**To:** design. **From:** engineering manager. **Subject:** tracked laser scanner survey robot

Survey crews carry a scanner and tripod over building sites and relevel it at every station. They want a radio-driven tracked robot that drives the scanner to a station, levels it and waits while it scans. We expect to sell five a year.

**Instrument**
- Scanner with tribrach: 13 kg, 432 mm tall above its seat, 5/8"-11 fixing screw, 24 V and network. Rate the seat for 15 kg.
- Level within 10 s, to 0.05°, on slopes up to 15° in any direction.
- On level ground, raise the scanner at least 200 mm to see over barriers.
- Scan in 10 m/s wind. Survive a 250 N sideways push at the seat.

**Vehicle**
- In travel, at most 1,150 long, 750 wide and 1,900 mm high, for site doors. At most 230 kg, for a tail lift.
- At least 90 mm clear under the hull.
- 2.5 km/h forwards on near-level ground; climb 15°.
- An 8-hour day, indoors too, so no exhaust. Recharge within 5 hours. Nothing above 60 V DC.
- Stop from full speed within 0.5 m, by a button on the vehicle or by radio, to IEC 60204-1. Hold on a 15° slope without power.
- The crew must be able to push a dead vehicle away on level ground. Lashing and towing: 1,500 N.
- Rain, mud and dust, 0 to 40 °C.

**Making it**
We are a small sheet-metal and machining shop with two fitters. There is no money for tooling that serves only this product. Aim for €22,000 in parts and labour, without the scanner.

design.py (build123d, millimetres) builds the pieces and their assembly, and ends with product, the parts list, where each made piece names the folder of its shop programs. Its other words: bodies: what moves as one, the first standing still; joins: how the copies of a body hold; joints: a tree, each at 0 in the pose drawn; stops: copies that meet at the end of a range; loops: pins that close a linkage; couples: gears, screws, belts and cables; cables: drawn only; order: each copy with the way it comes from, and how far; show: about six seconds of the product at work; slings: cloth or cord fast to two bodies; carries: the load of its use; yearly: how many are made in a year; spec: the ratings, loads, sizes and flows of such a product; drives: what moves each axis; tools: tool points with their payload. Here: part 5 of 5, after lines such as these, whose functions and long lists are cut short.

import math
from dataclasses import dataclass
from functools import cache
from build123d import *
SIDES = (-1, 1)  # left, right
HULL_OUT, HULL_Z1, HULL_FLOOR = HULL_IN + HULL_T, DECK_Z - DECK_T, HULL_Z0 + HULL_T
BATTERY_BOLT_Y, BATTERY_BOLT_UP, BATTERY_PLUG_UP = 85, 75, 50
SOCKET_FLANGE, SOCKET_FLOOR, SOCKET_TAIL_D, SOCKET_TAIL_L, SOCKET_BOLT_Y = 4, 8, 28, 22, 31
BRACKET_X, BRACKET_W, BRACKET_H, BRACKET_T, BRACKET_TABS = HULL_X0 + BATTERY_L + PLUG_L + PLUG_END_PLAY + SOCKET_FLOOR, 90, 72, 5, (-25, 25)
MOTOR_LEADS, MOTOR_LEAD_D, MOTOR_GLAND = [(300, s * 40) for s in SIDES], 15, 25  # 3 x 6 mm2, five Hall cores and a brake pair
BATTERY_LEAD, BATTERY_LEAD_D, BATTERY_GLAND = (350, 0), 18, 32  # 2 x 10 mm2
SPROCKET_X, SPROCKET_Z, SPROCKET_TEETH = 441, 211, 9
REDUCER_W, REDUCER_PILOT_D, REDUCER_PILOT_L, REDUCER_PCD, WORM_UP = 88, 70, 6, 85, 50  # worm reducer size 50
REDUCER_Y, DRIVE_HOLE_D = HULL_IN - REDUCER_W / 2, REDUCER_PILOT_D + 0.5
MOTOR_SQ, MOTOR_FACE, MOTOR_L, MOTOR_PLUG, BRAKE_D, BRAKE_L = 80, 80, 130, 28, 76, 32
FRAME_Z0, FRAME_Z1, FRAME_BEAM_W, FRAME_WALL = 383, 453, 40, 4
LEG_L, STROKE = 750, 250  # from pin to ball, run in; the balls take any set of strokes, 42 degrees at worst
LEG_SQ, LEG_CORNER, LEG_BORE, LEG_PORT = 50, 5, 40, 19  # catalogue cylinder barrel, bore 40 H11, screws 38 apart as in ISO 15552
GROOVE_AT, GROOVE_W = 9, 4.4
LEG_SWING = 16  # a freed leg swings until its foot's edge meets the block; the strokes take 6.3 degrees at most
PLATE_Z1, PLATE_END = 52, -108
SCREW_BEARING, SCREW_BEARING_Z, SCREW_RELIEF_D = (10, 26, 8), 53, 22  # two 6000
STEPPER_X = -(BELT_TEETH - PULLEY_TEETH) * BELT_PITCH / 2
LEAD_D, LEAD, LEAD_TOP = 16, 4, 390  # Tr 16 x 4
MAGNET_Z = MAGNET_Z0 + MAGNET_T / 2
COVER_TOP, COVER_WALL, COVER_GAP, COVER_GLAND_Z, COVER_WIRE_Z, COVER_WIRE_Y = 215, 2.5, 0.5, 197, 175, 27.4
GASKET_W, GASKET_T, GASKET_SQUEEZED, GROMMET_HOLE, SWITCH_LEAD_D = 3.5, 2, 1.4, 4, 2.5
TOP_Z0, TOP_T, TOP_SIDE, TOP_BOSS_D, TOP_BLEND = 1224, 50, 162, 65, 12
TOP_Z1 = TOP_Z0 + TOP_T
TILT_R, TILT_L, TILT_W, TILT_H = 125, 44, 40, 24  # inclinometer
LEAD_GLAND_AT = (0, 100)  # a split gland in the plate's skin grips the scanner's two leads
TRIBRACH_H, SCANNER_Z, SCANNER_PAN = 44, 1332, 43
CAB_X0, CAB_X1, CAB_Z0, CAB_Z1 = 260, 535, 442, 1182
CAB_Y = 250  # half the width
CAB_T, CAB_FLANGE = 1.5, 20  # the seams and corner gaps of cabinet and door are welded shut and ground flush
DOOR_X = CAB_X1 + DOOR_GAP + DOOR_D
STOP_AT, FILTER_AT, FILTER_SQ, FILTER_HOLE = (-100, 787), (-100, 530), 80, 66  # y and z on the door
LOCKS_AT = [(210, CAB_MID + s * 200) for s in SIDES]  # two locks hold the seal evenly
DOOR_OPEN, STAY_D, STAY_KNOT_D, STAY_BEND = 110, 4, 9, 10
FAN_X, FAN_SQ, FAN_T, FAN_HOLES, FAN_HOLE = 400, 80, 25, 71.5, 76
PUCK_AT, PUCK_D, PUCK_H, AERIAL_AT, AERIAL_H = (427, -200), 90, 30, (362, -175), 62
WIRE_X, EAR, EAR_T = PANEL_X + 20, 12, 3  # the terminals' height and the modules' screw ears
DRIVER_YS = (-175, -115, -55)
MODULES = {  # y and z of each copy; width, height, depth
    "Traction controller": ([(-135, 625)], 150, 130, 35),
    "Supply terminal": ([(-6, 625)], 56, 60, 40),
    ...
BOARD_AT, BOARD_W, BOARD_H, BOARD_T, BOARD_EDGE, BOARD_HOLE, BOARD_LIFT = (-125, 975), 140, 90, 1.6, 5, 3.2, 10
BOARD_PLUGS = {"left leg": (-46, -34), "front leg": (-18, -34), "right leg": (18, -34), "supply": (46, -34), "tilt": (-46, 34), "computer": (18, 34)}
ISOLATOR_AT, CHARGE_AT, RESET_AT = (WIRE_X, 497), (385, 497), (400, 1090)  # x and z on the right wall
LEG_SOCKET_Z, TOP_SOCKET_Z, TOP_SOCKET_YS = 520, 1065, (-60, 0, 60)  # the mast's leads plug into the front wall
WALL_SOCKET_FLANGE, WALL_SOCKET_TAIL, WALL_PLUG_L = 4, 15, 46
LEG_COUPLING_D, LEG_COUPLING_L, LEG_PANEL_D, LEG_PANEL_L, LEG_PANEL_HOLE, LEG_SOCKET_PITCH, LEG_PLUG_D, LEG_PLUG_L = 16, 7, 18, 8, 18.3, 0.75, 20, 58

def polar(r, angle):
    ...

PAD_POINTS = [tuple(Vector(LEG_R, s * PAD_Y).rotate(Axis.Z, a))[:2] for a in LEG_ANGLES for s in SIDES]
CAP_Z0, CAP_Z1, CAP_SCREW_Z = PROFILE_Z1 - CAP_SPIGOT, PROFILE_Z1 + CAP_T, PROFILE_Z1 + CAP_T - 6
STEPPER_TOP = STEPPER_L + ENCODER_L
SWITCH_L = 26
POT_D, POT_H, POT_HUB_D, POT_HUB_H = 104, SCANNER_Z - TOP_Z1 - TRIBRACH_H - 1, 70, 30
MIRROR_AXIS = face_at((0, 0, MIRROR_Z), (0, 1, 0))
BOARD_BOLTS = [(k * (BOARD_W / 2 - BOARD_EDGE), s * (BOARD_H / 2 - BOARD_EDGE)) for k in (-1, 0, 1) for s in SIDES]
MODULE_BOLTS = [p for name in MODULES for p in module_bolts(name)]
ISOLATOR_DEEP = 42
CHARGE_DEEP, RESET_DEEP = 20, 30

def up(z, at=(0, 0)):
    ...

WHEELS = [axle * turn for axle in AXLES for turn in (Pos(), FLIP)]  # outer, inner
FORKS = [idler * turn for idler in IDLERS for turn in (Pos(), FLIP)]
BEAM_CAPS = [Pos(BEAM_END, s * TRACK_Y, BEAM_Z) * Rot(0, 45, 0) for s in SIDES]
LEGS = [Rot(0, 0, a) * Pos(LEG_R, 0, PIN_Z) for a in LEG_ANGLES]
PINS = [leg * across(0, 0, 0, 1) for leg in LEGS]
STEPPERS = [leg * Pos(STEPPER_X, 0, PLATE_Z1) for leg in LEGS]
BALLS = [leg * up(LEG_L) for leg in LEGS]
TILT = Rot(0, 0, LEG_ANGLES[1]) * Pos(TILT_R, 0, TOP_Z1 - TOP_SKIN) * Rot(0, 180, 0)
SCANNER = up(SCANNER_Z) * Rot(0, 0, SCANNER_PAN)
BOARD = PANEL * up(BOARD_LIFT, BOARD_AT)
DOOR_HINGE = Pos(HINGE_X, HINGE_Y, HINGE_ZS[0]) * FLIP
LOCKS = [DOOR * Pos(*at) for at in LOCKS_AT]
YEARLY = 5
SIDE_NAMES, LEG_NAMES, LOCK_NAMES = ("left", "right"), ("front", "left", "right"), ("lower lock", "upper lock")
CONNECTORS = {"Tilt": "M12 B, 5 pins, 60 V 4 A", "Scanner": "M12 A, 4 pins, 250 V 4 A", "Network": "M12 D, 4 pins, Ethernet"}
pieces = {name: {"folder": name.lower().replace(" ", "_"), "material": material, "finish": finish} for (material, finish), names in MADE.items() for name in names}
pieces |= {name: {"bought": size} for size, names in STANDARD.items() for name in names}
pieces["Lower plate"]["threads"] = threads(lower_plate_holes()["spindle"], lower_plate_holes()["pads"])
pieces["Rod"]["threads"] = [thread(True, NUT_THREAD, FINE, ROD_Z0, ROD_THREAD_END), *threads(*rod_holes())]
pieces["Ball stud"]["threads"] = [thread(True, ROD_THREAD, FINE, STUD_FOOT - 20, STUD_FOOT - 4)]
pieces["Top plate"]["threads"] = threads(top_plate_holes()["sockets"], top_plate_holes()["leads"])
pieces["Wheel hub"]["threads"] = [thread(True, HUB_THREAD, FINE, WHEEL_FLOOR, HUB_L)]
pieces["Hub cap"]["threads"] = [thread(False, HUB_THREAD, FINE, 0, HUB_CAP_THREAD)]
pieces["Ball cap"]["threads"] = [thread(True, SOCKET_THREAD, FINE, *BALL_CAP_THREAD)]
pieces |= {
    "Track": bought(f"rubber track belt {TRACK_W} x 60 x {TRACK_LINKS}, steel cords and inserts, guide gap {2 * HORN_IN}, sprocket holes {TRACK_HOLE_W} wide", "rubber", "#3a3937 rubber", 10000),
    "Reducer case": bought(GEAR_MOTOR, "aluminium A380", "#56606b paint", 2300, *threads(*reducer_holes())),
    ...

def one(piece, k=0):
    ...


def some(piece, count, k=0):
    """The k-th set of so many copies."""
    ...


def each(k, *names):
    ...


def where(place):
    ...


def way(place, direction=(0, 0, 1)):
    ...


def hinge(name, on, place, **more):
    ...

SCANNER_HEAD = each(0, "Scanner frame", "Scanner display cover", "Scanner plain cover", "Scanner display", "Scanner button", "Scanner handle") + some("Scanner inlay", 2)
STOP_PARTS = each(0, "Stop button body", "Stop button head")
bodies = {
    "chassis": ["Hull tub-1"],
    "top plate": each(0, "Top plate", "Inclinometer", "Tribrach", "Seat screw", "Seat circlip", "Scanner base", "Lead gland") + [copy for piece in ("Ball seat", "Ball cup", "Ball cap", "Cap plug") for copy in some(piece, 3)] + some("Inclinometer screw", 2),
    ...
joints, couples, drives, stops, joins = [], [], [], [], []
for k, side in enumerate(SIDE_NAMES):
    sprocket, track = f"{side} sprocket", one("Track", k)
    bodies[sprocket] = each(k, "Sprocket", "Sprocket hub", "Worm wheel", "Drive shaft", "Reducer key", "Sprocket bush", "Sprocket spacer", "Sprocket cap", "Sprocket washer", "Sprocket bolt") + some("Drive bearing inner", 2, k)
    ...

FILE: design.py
for k, name in enumerate(LEG_NAMES):
    leg, rod, screw, stepper = (f"{name} {part}" for part in ("leg", "rod", "screw", "stepper"))
    bodies[leg] = (each(k, "Leg foot", "Motor plate", "Screw circlip", "Stepper stator", "Belt", "Leg profile", "Leg key", "Leg cap", "Guide bush", "Wiper case", "Wiper lip", "Motor cover", "Cover gasket", "Leg gland", "Leg gland nut")
                   + [copy for piece in ("Pivot bush", "Screw bearing outer", "Limit switch", "Guide ring", "Grommet") for copy in some(piece, 2, k)] + some("Key screw", 3, k)
                   + [copy for piece in ("Foot screw", "Stepper screw", "Stepper nut", "Cap screw", "Cover screw") for copy in some(piece, 4, k)])
    bodies[rod] = each(k, "Rod", "Lead nut", "Piston", "Magnet", "Stop tube", "Ball stud") + some("Piston ring", 2, k)
    bodies[screw] = each(k, "Lead screw", "Bearing nut") + some("Screw bearing inner", 2, k) + each(2 * k, "Pulley", "Pulley screw")
    bodies[stepper] = [one("Stepper rotor", k)] + each(2 * k + 1, "Pulley", "Pulley screw")
    joints += [hinge(leg, "chassis", PINS[k], range=[-LEG_SWING, LEG_SWING]), {**hinge(rod, leg, LEGS[k] * up(CAP_Z0)), "type": "slide", "range": [0, STROKE]}, hinge(screw, leg, LEGS[k] * up(SCREW_BEARING_Z)), hinge(stepper, leg, STEPPERS[k])]
    couples += [{"follows": screw, "drive": rod, "ratio": -360 / LEAD, "between": each(k, "Lead screw", "Lead nut"), "unit": True},
                {"follows": stepper, "drive": screw, "between": some("Pulley", 2, k)[::-1], "belt": one("Belt", k)}]
    # 0.91 N m at 400 rpm, and 1.64 N m at a crawl, through a self-locking screw of 35% efficiency
    drives.append({"joint": rod, "by": each(k, "Stepper stator", "Stepper rotor"), "rated": 500, "peak": 900, "speed": 27})
    stops += [{"joint": rod, "at": 0, "between": each(k, "Lead nut", "Motor plate")}, {"joint": rod, "at": STROKE, "between": each(k, "Stop tube", "Leg cap")}]
    joins += [[bush, one("Leg foot", k), "press"] for bush in some("Pivot bush", 2, k)] + [[*each(k, "Wiper case", "Leg cap"), "press"]]
    joins += [[*each(k, *pair), "glue"] for pair in (("Magnet", "Lead nut"), ("Stop tube", "Lead nut"), ("Cover gasket", "Motor plate"))]
    joins += [[*each(k, *pair), "snap"] for pair in (("Piston", "Lead nut"), ("Guide bush", "Leg cap"))] + [[grommet, one("Motor cover", k), "snap"] for grommet in some("Grommet", 2, k)]
    joins += [[switch, one("Leg profile", k), "clamp"] for switch in some("Limit switch", 2, k)]
    # TIG welds of the mast's frame: each beam joins the two blocks that it lies between
    joins += [[one("Frame beam", k), block_copy, "weld"] for j, block_copy in enumerate(["Front block-1", *some("Corner block", 2)]) if j != k] + [[one("Frame beam", k), "Frame web-1", "weld"]]

joins += [[copy, "Hull tub-1", "weld"] for copy in ["Socket bracket-1", *some("Hatch lug", 3), *some("Cross tube", 2), "Front tube-1"]] + [["Out-stop nut-1", "Hull tub-1", "press"]]
# TIG welds of cabinet and door; the hood's studs are welded by capacitor discharge
joins += [["Door lug-1", "Door-1", "weld"], ["Door lug-2", "Cabinet roof-1", "weld"]]
joins += [["Fan collar-1", "Cabinet roof-1", "weld"], ["Door rim-1", "Door-1", "weld"]] + [[stud, "Cabinet roof-1", "weld"] for stud in some("Hood stud", 4)]
joins += [[copy, "Cabinet shell-1", "weld"] for copy in ("Cabinet floor-1", "Cabinet roof-1")] + [["Door seal-1", "Cabinet shell-1", "glue"], ["Filter vent-1", "Door-1", "snap"]]
joins += [[*each(k, f"{name} circlip", seat), "snap"] for name, seat, count in (("Seat", "Seat screw", 1), ("Drive", "Bearing housing", 2), ("Screw", "Motor plate", 3)) for k in range(count)]

joints += [
    {**hinge("top plate", "front rod", BALLS[0]), "type": "ball", "range": [-45, 45]},
    hinge("scanner pan", "top plate", SCANNER),
    hinge("mirror", "scanner pan", SCANNER * MIRROR_AXIS.location),
    hinge("door", "chassis", DOOR_HINGE, range=[0, DOOR_OPEN], after={name: 90 for name in LOCK_NAMES}, holds_by=["Lock cam-1", "Cabinet shell-1"], lifts_off=True),
    *[hinge(name, "door", LOCKS[k], range=[0, 90], holds_by=each(k, "Lock plug", "Lock barrel")) for k, name in enumerate(LOCK_NAMES)],
]
drives += [{"joint": "scanner pan", "by": ["Scanner base-1", "Scanner frame-1"], "rated": 2, "peak": 4, "speed": 60},
           {"joint": "mirror", "by": ["Scanner frame-1", "Scanner mirror-1"], "rated": 0.1, "peak": 0.2, "speed": 18000}]


# ---------------------------------------------------------------- cables


def cable(d, colour, *route):
    """A lead along the given corners, each rounded; a name in the route says which body holds the corners after it."""
    body, corners = "chassis", []
    for item in route:
        if isinstance(item, str):
            body = item
        else:
            corners.append((body, Vector(item)))
    runs = [b - a for (_, a), (_, b) in zip(corners, corners[1:])]
    through = [(*corners[0], runs[0])]
    for k, ((body, corner), before, after) in enumerate(zip(corners[1:], runs, runs[1:])):
        room = min(before.length * (0.9 if k == 0 else 0.49), after.length * (0.9 if k == len(runs) - 2 else 0.49))
        reach = min((5 if d < 10 else 3) * d * math.tan(math.radians(before.get_angle(after)) / 2), room)
        through += [(body, corner - before.normalized() * reach, before), (body, corner + after.normalized() * reach, after)] if reach > 0.1 else [(body, corner, after)]
    through.append((*corners[-1], runs[-1]))
    return {"d": d, "finish": f"{colour} rubber", "through": [[body, tuple(point), tuple(run.normalized())] for body, point, run in through]}


def on(place, *points):
    return [where(place * Pos(*p)) for p in points]


def terminal(name, edge, y, x=WIRE_X):
    """A terminal on a module's top (1) or bottom (-1) strip."""
    places, _, high, _ = MODULES[name]
    return x, y, places[0][1] + edge * high / 2


def wire(d, colour, start, end, z=None):
    """From terminal to terminal along the level z between two rows of modules."""
    return cable(d, colour, start, *([(*start[:2], z), (*end[:2], z)] if z else []), end)


def plug(name, lift=0):
    return on(BOARD, (*BOARD_PLUGS[name], BOARD_T + lift))[0]


PLUG_END_X, LEG_PLUG_END_X, SOCKET_END_X = CAB_X0 - WALL_SOCKET_FLANGE - WALL_PLUG_L, CAB_X0 - WALL_SOCKET_FLANGE - LEG_PLUG_L, CAB_X0 + WALL_SOCKET_TAIL


def leg_lead(k, y, *slack):
    """From the stepper's plug out of its cover, and in a loop over the frame to its plug at the cabinet."""
    inside = on(LEGS[k], (STEPPER_X, 0, PLATE_Z1 + STEPPER_TOP), (STEPPER_X, 0, COVER_GLAND_Z), (PLATE_END - 52, 0, COVER_GLAND_Z))
    return cable(7, "#b9b9b4", f"{LEG_NAMES[k]} leg", *inside, "chassis", *slack, (LEG_PLUG_END_X - 28, y, LEG_SOCKET_Z), (LEG_PLUG_END_X, y, LEG_SOCKET_Z))


def socket_lead(d, y, z, end):
    """From a socket in the front wall to a terminal straight above or below."""
    return cable(d, "#55585c", (SOCKET_END_X, y, z), (end[0], y, z), end)


def switch_lead(k, side, start):
    """Along its slot, and into the cover from below, so that rain drips off first."""
    slot, out, low = side * (LEG_SQ - SWITCH_LEAD_D) / 2, side * COVER_WIRE_Y, COVER_WIRE_Z - 28
    turn = [(GROOVE_AT, slot, COVER_WIRE_Z + 15), (GROOVE_AT, out, COVER_WIRE_Z), (GROOVE_AT, out, low), (-GROOVE_AT, out, low), (-GROOVE_AT, out, COVER_WIRE_Z)]
    rise = [(GROOVE_AT, slot, low - 10), (GROOVE_AT, out, low + 5), (GROOVE_AT, out, COVER_WIRE_Z)]
    route = [(GROOVE_AT, slot, start), *(turn if start > COVER_WIRE_Z else rise), (-45, out, COVER_WIRE_Z), (STEPPER_X, side * 14, COVER_WIRE_Z), (STEPPER_X, side * 14, PLATE_Z1 + STEPPER_TOP)]
    return cable(SWITCH_LEAD_D, "#b9b9b4", f"{LEG_NAMES[k]} leg", *on(LEGS[k], *route))


LOOP_X, LOOP_Z, LOOP_R, LOOP_END_X = 8, 912, 50, 165  # the hanging loop rises with the top plate, and is drawn fast to the chassis


def mast_loop(drop, y):
    """The slack that lets the top plate rise, hanging between the legs."""
    return [(*drop[:2], TOP_Z0 - 90), "chassis", *[(LOOP_X + x, y, LOOP_Z + z) for x, z in (polar(LOOP_R, a) for a in range(180, 316, 27))], (LOOP_END_X, y, TOP_SOCKET_Z), (PLUG_END_X, y, TOP_SOCKET_Z)]


def scanner_lead(side, y):
    z, hole = TOP_Z1 + TRIBRACH_H + POT_H / 2, (LEAD_GLAND_AT[0] + 3 * side, LEAD_GLAND_AT[1])
    return cable(5.5, "#55585c", "top plate", (10 * side, POT_D / 2 + 12, z), (*hole, z), (*hole, TOP_Z0), *mast_loop(hole, y))


def roof_lead(at, start):
    return cable(4, "black", start, (*start[:2], CAB_Z1 - 70), (*at, CAB_Z1 - 70), (*at, CAB_Z1 - 12))


LOW, MID, HIGH = 720, 897, 1045  # wire ways above the three rows of modules
WORM_Z, MOTOR_PLUG_X = SPROCKET_Z + WORM_UP, MOTOR_LEADS[0][0]
TILT_LEAD = on(TILT, (TILT_L / 2 + 10, 0, TILT_H / 2), (TILT_L / 2 + 45, 0, TILT_H / 2))
ISOLATOR_STUDS = [(WIRE_X, CAB_Y - CAB_T - ISOLATOR_DEEP, ISOLATOR_AT[1] + s * 15) for s in SIDES]

CHARGE_PINS = [(CHARGE_AT[0] + 6 * k, CAB_Y - CHARGE_DEEP, CHARGE_AT[1]) for k in (-1, 0, 1)]  # minus, plus, interlock
BACK_X, RELAY_X = WIRE_X - 9, WIRE_X + 56  # a second way close to the plate, and the front row of the safety relay's terminals
LINE_Y, CHARGE_MINUS_Y = 114, -18  # the first contactor's line stud, and the charging return's place on the supply terminal's minus pole

# Rails
#   48 V, 60 A: battery with its own fuse, socket, supply terminal with shunt, 60 A fuse, isolator, two contactors in series; 10 mm2.
#   The supply terminal has its minus pole, with the shunt, toward -y and its plus pole toward +y. A contactor has both main studs on its top strip, line toward -y and load toward +y.
#   48 V switched: the traction controller (2 x 42 A peak) and, from its bus terminals through 5 A branch fuses, the three stepper drivers (2.8 A each, 1.5 mm2).
#   Charging, 55 V 15 A, 3.5 hours from a charger that stays in the depot: charge socket, 20 A branch fuse, supply terminal; 2.5 mm2. The pack stays in, and guards its own cells.
#   24 V, 8 A: the converter, fed ahead of the contactors by the 10 A branch fuse, through the fuse block to computer, levelling board, receiver, safety relay, fan, scanner and brakes; one way is spare.
#   5 V, 0.5 A: made on the levelling board.
#   No rail is over 55 V, and none uses the frame as its return. A lead of several cores is drawn as one cable
# Loads and signals
#   Track motors: phases (6 mm2), Hall sensors and brake share one lead from the traction controller; the brake's pair runs on from the motor's plug.
#   Brakes, 2 x 0.5 A: 24 V from the fuse block, through the safety relay's third delayed contact, to the controller's brake supply; its brake outputs switch them.
#   Leg steppers: phases, encoder and both limit switches share one lead from each driver; the levelling board gives step, direction and enable, and reads home and alarm on separate lines.
#   Inclinometer: RS-485 and 24 V from the levelling board. Scanner: 24 V from the fuse block, network from the computer. Antennas: to computer and receiver.
#   Stop button, radio stop and the charge socket's interlock: in series on the safety relay, which tells the computer and makes a stop of category 1 to IEC 60204-1.
#   Its instant contact opens the controller's quick-stop input, and the tracks slow at 1.5 m/s2, 0.54 s from full speed; after 0.7 s the delayed contacts drop both contactors and the brakes' supply.
#   It closes again only on the reset button, and only if both contactors' mirror contacts, in their coils' leads, show them open.
# Limits of driving
#   A loss of power still sets the brakes at once, so the controller holds reverse to 0.3 m/s, and the computer holds both ways to that on more than 10 degrees.
#   The rover drives only with its rods home, and on slopes of 20 degrees at most.
cables = [
    cable(BATTERY_LEAD_D, "#d9701a", (BRACKET_X + SOCKET_TAIL_L, 0, HULL_FLOOR + BATTERY_PLUG_UP), (*BATTERY_LEAD, HULL_FLOOR + BATTERY_PLUG_UP), (*BATTERY_LEAD, 510), (WIRE_X, -12, 570), terminal("Supply terminal", -1, -12)),
    wire(7, "red", terminal("Supply terminal", 1, 14), terminal("Main fuse", 1, 63), LOW - 28),
    cable(7, "red", terminal("Main fuse", -1, 63), (WIRE_X, 63, ISOLATOR_STUDS[0][2]), ISOLATOR_STUDS[0]),
    cable(7, "red", ISOLATOR_STUDS[1], (WIRE_X, 170, ISOLATOR_STUDS[1][2]), (RELAY_X, LINE_Y, ISOLATOR_STUDS[1][2]), (RELAY_X, LINE_Y, LOW - 28), (WIRE_X, LINE_Y, LOW - 28), terminal("Contactor", 1, LINE_Y)),
    wire(7, "red", terminal("Contactor", 1, 134), terminal("Contactor", 1, 180), LOW - 34),
    wire(7, "red", terminal("Contactor", 1, 202), terminal("Traction controller", 1, -110), LOW),
    wire(7, "black", terminal("Supply terminal", 1, -26), terminal("Traction controller", 1, -160), LOW + 12),
    *[cable(MOTOR_LEAD_D, "black", (*lead, WORM_Z + MOTOR_PLUG / 2), (*lead, z), (WIRE_X, y, z), terminal("Traction controller", -1, y)) for lead, y, z in zip(MOTOR_LEADS, (-145, -85), (498, 506))],
    *[cable(4, "black", (MOTOR_PLUG_X - MOTOR_PLUG / 2, s * 38, WORM_Z), (SPROCKET_X - MOTOR_FACE - MOTOR_L - BRAKE_L / 2, s * 38, WORM_Z), (SPROCKET_X - MOTOR_FACE - MOTOR_L - BRAKE_L / 2, s * (REDUCER_Y - BRAKE_D / 2), WORM_Z)) for s in SIDES],
    wire(7, "#d9701a", terminal("Traction controller", 1, -70, BACK_X), terminal("Branch fuses", -1, -6, BACK_X), LOW + 12),
    *[wire(5, "#d9701a", terminal("Branch fuses", 1, 12 - 8 * k), terminal("Stepper driver", 1, y), MID + 4 - 6 * k) for k, y in enumerate(DRIVER_YS)],
    wire(5, "red", terminal("Contactor", 1, LINE_Y, BACK_X), terminal("Branch fuses", -1, 24, BACK_X), LOW),
    cable(4, "red", CHARGE_PINS[1], (CHARGE_AT[0], 14, CHARGE_AT[1]), (CHARGE_AT[0], 14, LOW + 20), (WIRE_X, 14, LOW + 20), terminal("Branch fuses", -1, 14)),
    wire(4, "red", terminal("Branch fuses", -1, 4, BACK_X), terminal("Supply terminal", 1, 4, BACK_X)),
    cable(4, "black", CHARGE_PINS[0], (CHARGE_PINS[0][0], CHARGE_MINUS_Y, CHARGE_AT[1]), (CHARGE_PINS[0][0], CHARGE_MINUS_Y, LOW - 28), (WIRE_X, CHARGE_MINUS_Y, LOW - 28), terminal("Supply terminal", 1, CHARGE_MINUS_Y)),
    cable(3, "yellow", CHARGE_PINS[2], (CHARGE_PINS[2][0], 196, CHARGE_AT[1]), (CHARGE_PINS[2][0], 196, LOW + 20), (RELAY_X, 196, LOW + 20), terminal("Safety relay", -1, 196, RELAY_X)),
    wire(3, "red", terminal("Branch fuses", 1, 22), terminal("Converter", 1, 64), MID - 18),
    wire(3, "black", terminal("Supply terminal", 1, -10), terminal("Converter", -1, 91), LOW + 9),
    wire(6, "blue", terminal("Converter", 1, 84), terminal("Fuse block", -1, 18), MID - 2),
    wire(4, "blue", terminal("Fuse block", -1, 2), terminal("Safety relay", 1, 166), MID - 10),
    wire(4, "blue", terminal("Fuse block", 1, 22), terminal("Computer", 1, 76), HIGH - 6),
    wire(4, "blue", terminal("Fuse block", 1, 12), terminal("Radio receiver", 1, 186), HIGH + 2),
    cable(4, "blue", terminal("Fuse block", -1, -24), (WIRE_X, -24, MID + 12), (WIRE_X + 26, -50, MID + 12), plug("supply", 40), plug("supply")),
    cable(3, "blue", terminal("Fuse block", 1, -20), (WIRE_X, -20, CAB_Z1 - 14), (FAN_X - FAN_SQ / 2, -20, CAB_Z1 - 14)),
    *[wire(4, "yellow", terminal("Safety relay", -1, start, WIRE_X + 6), terminal("Contactor", 1, end, WIRE_X + 6), LOW + 16) for start, end in ((160, 122), (166, 191))],
    wire(4, "blue", terminal("Fuse block", -1, -10, BACK_X), terminal("Safety relay", 1, 176, BACK_X), MID - 10),
    wire(4, "blue", terminal("Safety relay", -1, 176, BACK_X), terminal("Traction controller", 1, -130, BACK_X), LOW + 24),
    wire(3, "yellow", terminal("Safety relay", -1, 186, BACK_X), terminal("Traction controller", 1, -146, BACK_X), LOW + 18),
    cable(3, "yellow", (RESET_AT[0], CAB_Y - RESET_DEEP, RESET_AT[1]), (RESET_AT[0], 178, RESET_AT[1]), (RESET_AT[0], 178, MID), (RELAY_X, 178, MID), terminal("Safety relay", 1, 178, RELAY_X)),
    wire(3, "grey", terminal("Safety relay", 1, 162, WIRE_X + 26), terminal("Computer", -1, 120), MID + 2),
    wire(4, "yellow", terminal("Radio receiver", -1, 190), terminal("Safety relay", 1, 190)),
    cable(5, "yellow", terminal("Safety relay", -1, 188, RELAY_X), (RELAY_X, 188, LOW), (RELAY_X, -215, LOW), (480, -215, LOW), (480, -215, LOW - 130), "door", (DOOR_X - 30, -190, LOW - 130), (DOOR_X - 30, -190, STOP_AT[1]), (DOOR_X - 30, STOP_AT[0] - 15, STOP_AT[1])),
    wire(4, "grey", terminal("Radio receiver", -1, 202), terminal("Computer", -1, 135), MID + 10),
    cable(4, "grey", terminal("Computer", -1, 70), (WIRE_X, 70, MID + 6), (WIRE_X, -18, MID + 6), (WIRE_X, -18, LOW + 22), (WIRE_X, -90, LOW + 22), terminal("Traction controller", 1, -90)),
    cable(4, "grey", terminal("Computer", 1, 92), (WIRE_X, 92, HIGH + 10), (WIRE_X + 26, plug("computer")[1], HIGH + 10), plug("computer", 34), plug("computer")),
    *[cable(4, "grey", plug(f"{name} leg"), plug(f"{name} leg", 34), (WIRE_X + 26, y, MID), terminal("Stepper driver", 1, y, WIRE_X + 26)) for name, y in zip(("left", "front", "right"), DRIVER_YS)],
    roof_lead(PUCK_AT, terminal("Computer", 1, 135)),
    roof_lead(AERIAL_AT, terminal("Radio receiver", 1, 202)),
    leg_lead(0, DRIVER_YS[1], (-75, 60, 520), (-40, 85, FRAME_Z1 + 10), (70, 70, FRAME_Z1 + 10), (110, -80, FRAME_Z1 + 10)),
    leg_lead(1, DRIVER_YS[0], (40, -108, 590), (50, -90, FRAME_Z1 + 10), (135, -120, FRAME_Z1 + 10)),
    leg_lead(2, DRIVER_YS[2], (40, 108, 590), (55, 100, FRAME_Z1 + 20), (125, 0, FRAME_Z1 + 10)),
    *[socket_lead(7, y, LEG_SOCKET_Z, terminal("Stepper driver", -1, y, WIRE_X + 41)) for y in DRIVER_YS],
    *[switch_lead(k, side, start) for k in range(3) for side, start in ((1, MAGNET_Z + SWITCH_L / 2), (-1, MAGNET_Z + STROKE - SWITCH_L / 2))],

    cable(5, "#55585c", "top plate", *TILT_LEAD, *mast_loop(TILT_LEAD[1], TOP_SOCKET_YS[0])),
    cable(5, "#55585c", (SOCKET_END_X, TOP_SOCKET_YS[0], TOP_SOCKET_Z), (WIRE_X + 26, TOP_SOCKET_YS[0], TOP_SOCKET_Z), (WIRE_X + 26, plug("tilt")[1], TOP_SOCKET_Z), plug("tilt", 34), plug("tilt")),
    *[scanner_lead(side, y) for side, y in zip(SIDES, TOP_SOCKET_YS[1:])],
    *[socket_lead(5.5, y, TOP_SOCKET_Z, terminal(name, 1, y)) for name, y in zip(("Fuse block", "Computer"), TOP_SOCKET_YS[1:])],
]


# ---------------------------------------------------------------- order of assembly

ABOVE, BELOW, FRONT, REAR = (0, 0, 1), (0, 0, -1), (-1, 0, 0), (1, 0, 0)


def put(copies, direction=None, travel=60):
    return {"put": [copies] if isinstance(copies, str) else copies, **({"from": direction, "travel": travel} if direction else {})}


def led(copies, *moves):
    return {**put(copies), "path": [tuple(Vector(direction) * length) for direction, length in moves]}


def group(name, *steps):
    return {"group": name, "steps": list(steps)}


def bearing(name, k):
    return each(k, f"{name} bearing inner", f"{name} bearing outer")


def back(direction):
    return tuple(-Vector(direction))


def gland_steps(k, out):
    return [put([*some(f"Motor gland{part}", 2, k), one(f"Battery gland{part}", k)], direction) for part, direction in (("", out), (" nut", back(out)))]


def connectors(part):
    return [*some(f"Leg {part}", 3), *each(0, *[f"{name} {part}" for name in CONNECTORS])]


def frame_steps(k):
    out = (0, SIDES[k], 0)
    return [put(one("Drive doubler", k), out), put(one("Track beam", k), out), put(some("Axle boss", 2, k), BELOW), put(one("Beam cap", k), way(BEAM_CAPS[k])), put(one("Fork plate", k), FRONT),
            put(each(k, "Fork cheek", "Mirrored cheek"), FRONT), put(one("Fork strap", 2 * k), ABOVE), put(one("Fork strap", 2 * k + 1), BELOW)]


def drive_steps(k):
    out, name, wheel = (0, SIDES[k], 0), f"{SIDE_NAMES[k]} drive shaft", f"{SIDE_NAMES[k]} sprocket"
    return [
        led(each(k, "Reducer case", "Worm wheel", "Drive stator", "Drive rotor", "Drive brake"), (back(out), 8), (REAR, 330)),
        group(name, put(one("Drive shaft", k)), put(bearing("Drive", 2 * k), back(out), 120), put(bearing("Drive", 2 * k + 1), out, 80), put(one("Bearing housing", k), back(out), 180),
              put(one("Drive circlip", k), out), put(one("Sprocket spacer", k), out), put(one("Shaft seal", k), out), put(one("Reducer key", k), REAR, 20)),
        put(f"@{name}", out, 260), put(some("Housing screw", 4, k), out, 90),
        group(wheel, put(one("Sprocket hub", k)), put(one("Sprocket", k), out), put(one("Sprocket bush", k), out)), put(f"@{wheel}", out, 90),
        *[put(copy, out) for copy in each(k, "Sprocket cap", "Sprocket washer", "Sprocket bolt")],
    ]


def wheel_steps(n):
    out, name = way(WHEELS[n]), f"road wheel {n + 1}"
    go = (lambda copy, travel: led(copy, (out, travel), (BELOW, 160))) if n % 2 else (lambda copy, travel: put(copy, out))
    return [group(name, put(one("Wheel hub", n)), put(bearing("Wheel", 2 * n), back(out)), put(one("Wheel spacer", n), out), put(bearing("Wheel", 2 * n + 1), out), put(one("Road wheel", n), out)),
            go(f"@{name}", 30), go(one("Wheel washer", n), 20), put(one("Wheel screw", n), out, 40), go(one("Hub cap", n), 16)]


def idler_steps(k):
    name, ends = f"{SIDE_NAMES[k]} idler", [(n, way(FORKS[n])) for n in (2 * k, 2 * k + 1)]
    return [
        group(name, put(one("Idler", k)), put(one("Idler axle", k), ends[0][1], 100), *[put(copies, out) for n, out in ends for copies in (bearing("Idler", n), one("Idler shim", n), one("Slider", n))]),
        put(f"@{name}", FRONT, 260), *[put(one(piece, n), out, 30) for n, out in ends for piece in ("Idler washer", "Idler bolt")],
        *[step for n in (2 * k, 2 * k + 1) for step in (group(f"tensioner {n + 1}", put(one("Tension bolt", n)), put(one("Tension nut", n), FRONT, 80)), put(f"@tensioner {n + 1}", REAR, 65))],
    ]


def leg_steps(k):
    out, side, name = way(LEGS[k], (1, 0, 0)), way(PINS[k]), LEG_NAMES[k]
    pair = lambda piece, direction, travel: [put(copy, d, travel) for copy, d in zip(some(piece, 2, k), (direction, back(direction)))]
    return [
        group(f"{name} stepper", put(each(k, "Stepper stator", "Stepper rotor")), put(one("Pulley", 2 * k + 1), BELOW), put(one("Pulley screw", 2 * k + 1), out, 20)),
        group(f"{name} barrel", put(one("Leg profile", k)), put(one("Leg key", k), BELOW, 340), put(some("Key screw", 3, k), back(out), 20)),
        group(f"{name} foot", put(one("Leg foot", k)), *pair("Pivot bush", side, 30)),
        group(f"{name} cap", put(one("Leg cap", k)), *pair("Guide ring", BELOW, 30), put(one("Guide bush", k), BELOW), put(each(k, "Wiper case", "Wiper lip"), ABOVE)),
        group(f"{name} cover", put(one("Motor cover", k)), put(some("Grommet", 2, k), out, 20), put(one("Leg gland", k), back(out), 30), led(one("Leg gland nut", k), (out, 20), (BELOW, 180))),
        group(f"{name} leg", put(one("Motor plate", k)), put(bearing("Screw", 2 * k), ABOVE), put(bearing("Screw", 2 * k + 1), ABOVE), put(one("Screw circlip", k), ABOVE),
              put(each(k, "Lead screw", "Lead nut"), ABOVE, 80), put(one("Bearing nut", k), BELOW), put(one("Pulley", 2 * k), BELOW), put(one("Pulley screw", 2 * k), out, 30), put(one("Cover gasket", k), ABOVE),
              put(f"@{name} stepper", ABOVE), put(some("Stepper screw", 4, k), ABOVE, 110), put(some("Stepper nut", 4, k), BELOW), {"put": [one("Belt", k)], "in_place": "wound"},
              *[put(copy, ABOVE, 330) for copy in [one("Magnet", k), *some("Piston ring", 2, k), *each(k, "Piston", "Rod")]], put(one("Stop tube", k), ABOVE, 600),
              put(f"@{name} barrel", ABOVE, 680), put(f"@{name} foot", BELOW), put(some("Foot screw", 4, k), BELOW, 90), put(some("Limit switch", 2, k), ABOVE, 660),
              put(f"@{name} cap", ABOVE, 90), put(some("Cap screw", 4, k), ABOVE), put(f"@{name} cover", ABOVE, 700), put(some("Cover screw", 4, k), BELOW, 80)),
        put(f"@{name} leg", ABOVE, 200), put(one("Leg pin", k), side, 130),
        *[put(copy, back(side), 30) for copy in [one("Pin shim", k), *some("Disc spring", 4, k), *each(k, "Pin washer", "Pin screw")]],
    ]


BLOCKS = ["Front block-1", *some("Corner block", 2)]
# Every screw of undercarriage, mast and legs goes in with medium threadlocker, and so do rods and ball caps; hub caps, ball studs and sprocket bolts take the low-strength grade, and the screws that free the battery go in dry.
# A pinned leg stays upright by the friction of its sprung pivot. The top plate then rests on its studs, a key through each cap runs its stud into the rod, and two spanners on their flats tighten it to 25 N m.
# The handwheel and its setting nut are set last, with the scanner on, to leave 4 over the stop pads.
# A track is levered on with its idler run back, and a belt is slipped over its pulleys before the stepper is drawn back and screwed down; both stand here as wound in place
order = [
    put("Hull tub-1"), put("Out-stop nut-1", BELOW), put(some("Battery runner", 2), ABOVE, 200), put([*some("Battery hoop", 2), "Socket bracket-1"], ABOVE, 200),
    put(some("Hatch lug", 2), FRONT), put("Hatch lug-3", REAR), put(some("Hull rail", 2), ABOVE), put(some("Cross tube", 2), BELOW),
    *frame_steps(0), *frame_steps(1), put("Front tube-1", BELOW), put("Battery socket-1", FRONT, 30), put(some("Socket screw", 2), FRONT, 30), *drive_steps(0), *drive_steps(1), put("Hull rear-1", REAR), put(some("Rear screw", 3), REAR),
    *idler_steps(0), *idler_steps(1),
    *[put(some("Wheel axle", 2, k), (0, s, 0), 120) for k, s in enumerate(SIDES)], *[step for n in (1, 3, 5, 7, 0, 2, 4, 6) for step in wheel_steps(n)],
    {"put": some("Track", 2), "in_place": "wound"},
    group("deck", put("Deck-1"), *gland_steps(0, ABOVE)), put("@deck", ABOVE),
    group("lower plate", put("Lower plate-1"), put(some("Mount cup", 3), ABOVE), *[put([one("Mount rubber", k), *some("Mount plate", 2, k)], ABOVE) for k in range(3)], put(some("Cup screw", 3), BELOW, 90),
          *[put(each(k, "Pad stud", "Stop pad"), ABOVE) for k in range(len(PAD_POINTS))], put("Spindle-1", ABOVE), put("Spindle nut-1", ABOVE, 280)),
    put("@lower plate", ABOVE), put(some("Mast screw", 6), ABOVE),
    group("mast frame", put("Frame web-1"), put(some("Frame beam", 3), ABOVE, 80), *[put(copy, way(leg, (1, 0, 0))) for copy, leg in zip(BLOCKS, LEGS)]),
    put("@mast frame", ABOVE, 260), put(some("Mount screw", 3), ABOVE, 80), put("Tie lug-1", FRONT), put(some("Tie screw", 2), FRONT),
    *[put(copy, ABOVE, 200) for copy in each(0, "Rebound rubber", "Press plate", "Handwheel", "Setting nut")],
    *leg_steps(0), *leg_steps(1), *leg_steps(2),
    group("top plate", put("Top plate-1"), *[put(some(piece, 3), ABOVE, 110) for piece in ("Ball seat", "Ball stud", "Ball cup", "Ball cap")], put(["Inclinometer-1", "Lead gland-1"], BELOW),
          put(some("Inclinometer screw", 2), BELOW), put("Seat screw-1", BELOW, 80), put("Seat circlip-1", ABOVE)),
    put("@top plate", ABOVE), put(some("Cap plug", 3), ABOVE), put("Tribrach-1", ABOVE),
    group("rack", put(some("Rack end", 2)), put("Rack side-1", (0, -1, 0)), put("Rack side-2", (0, 1, 0)), put(some("Cabinet stand", 2), BELOW), put(some("Rack post", 2), ABOVE), put("Rack top-1", ABOVE),
          put(some("Tapped sleeve", 4), ABOVE), put(some("Tapped sleeve", 4, 1), REAR)),
    put("@rack", REAR, 340), put(some("Stand screw", 4), ABOVE),
    group("cabinet", put("Cabinet shell-1"), put("Cabinet floor-1", BELOW), put("Cabinet roof-1", ABOVE), put("Fan collar-1", ABOVE), put(some("Hood stud", 4), ABOVE), put("Door lug-2", BELOW), put(some("Hinge pin half", 2), (0, -1, 0)), put("Door seal-1", REAR),
          put(connectors("socket"), FRONT), put([*some("Leg socket nut", 3), *some("Socket nut", 3)], REAR), *gland_steps(1, BELOW), put(each(0, "Charge socket", "Reset button"), (0, 1, 0)), put(some("Panel nut", 2), (0, -1, 0)),
          put("Isolator-1", (0, -1, 0)), put("Isolator nut-1", (0, 1, 0)), put("Fan-1", BELOW), put("Fan filter-1", ABOVE), put(some("Fan screw", 4), ABOVE),
          put("Roof hood-1", ABOVE), put(some("Hood washer", 4), ABOVE), put(some("Hood nut", 4), ABOVE),
          put(each(0, "Satellite antenna", "Radio aerial"), ABOVE), put(some("Antenna nut", 2), BELOW)),
    led("@cabinet", (REAR, 2), (ABOVE, 60), (REAR, 340)), *[led(some("Cabinet screw", 2, k), (ABOVE, 40), ((0, -s, 0), 30), (REAR, 260)) for k, s in enumerate(SIDES)],
    group("electrics", put("Mounting plate-1"), put([copy for name, (places, *_) in MODULES.items() for copy in some(name, len(places))], REAR, 100), put(some("Module screw", len(MODULE_BOLTS)), REAR, 100),
          put(some("Board post", len(BOARD_BOLTS)), REAR), put("Levelling board-1", REAR), put(some("Board screw", len(BOARD_BOLTS)), REAR)),
    put(some("Plate spacer", 4), REAR, 300), put("@electrics", REAR, 300), put(some("Plate screw", 4), REAR, 300),
    led(connectors("plug")[:3], (FRONT, 34), (ABOVE, 800)), led(connectors("plug")[3:], (FRONT, 26), ((0, 1, 0), 600)),
    group("door", put("Door-1"), put(each(0, "Door rim", "Door lug"), FRONT), put(some("Hinge door half", 2), (0, -1, 0)), put(STOP_PARTS, REAR), put("Stop button nut-1", FRONT), put("Stop button contacts-1", FRONT),
          *[put(each(k, "Lock barrel", "Lock plug"), REAR) for k in range(2)], put(some("Lock nut", 2), FRONT)),
    {**led("@door", (ABOVE, 24), (REAR, 100)), "turn": {"at": where(DOOR_HINGE), "axis": way(DOOR_HINGE), "angle": 90}}, {"put": ["Door stay-1"], "in_place": "threaded"},
    *[led(one("Lock cam", k), (FRONT, 15), ((0, FILTER_AT[0] - y - 10, FILTER_AT[1] - z), 1), (REAR, 80)) for k, (y, z) in enumerate(LOCKS_AT)], put("Filter vent-1", REAR),
    group("battery", put("Battery-1"), put("Battery hatch-1", FRONT), put(some("Battery screw", 2), FRONT)),
    put("@battery", FRONT, 560), put(some("Hatch screw", 4), FRONT), put("Out-stop screw-1", BELOW, 30),
    put(["Scanner base-1", "Scanner mirror-1", *SCANNER_HEAD], ABOVE),
]

product = {
    "name": "Tracked survey rover with self-levelling laser scanner",
    "yearly": YEARLY,
    "pieces": pieces,
    "bodies": bodies,
    "joins": joins,
    "joints": joints,
    "stops": stops,
    "loops": [{"type": "ball", "between": ["top plate", f"{name} rod"], "at": where(ball), "axis": ABOVE} for name, ball in zip(LEG_NAMES[1:], BALLS[1:])],
    "slings": [["Door stay-1", "chassis", "door"]],
    "couples": couples,
    "drives": drives,
    "tools": [{"on": "Tribrach-1", "at": (0, 0, TOP_Z1 + TRIBRACH_H), "payload_kg": 15}],
    "cables": cables,
    "order": order,
    "show": [
        {"move": {"left sprocket": 300, "right sprocket": 300}, "seconds": 1.5},
        {"move": {"front rod": 40, "left rod": 160, "right rod": 110}, "seconds": 1.5},
        {"move": {"front rod": 200, "left rod": 200, "right rod": 200}, "seconds": 1.5},
        {"move": {"scanner pan": 180, "mirror": 1800}, "seconds": 2.5, "steady": True},
    ],
    "carries": [{"on": ["Tribrach-1"], "newtons": 150}],
    "spec": {"grams": 190000, "volts": 48, "watts": 240, "run_hours": 8, "size": [1013, 662, 1706],
             "loads": [{"on": "Top plate-1", "newtons": 250, "way": (0, 1, 0)}, {"on": "Sprocket-1", "newtons": 1900, "way": FRONT}, {"on": "Front tube-1", "newtons": 1500, "way": FRONT},
                       {"on": "Cross tube-1", "newtons": 1500, "way": FRONT}]},
}
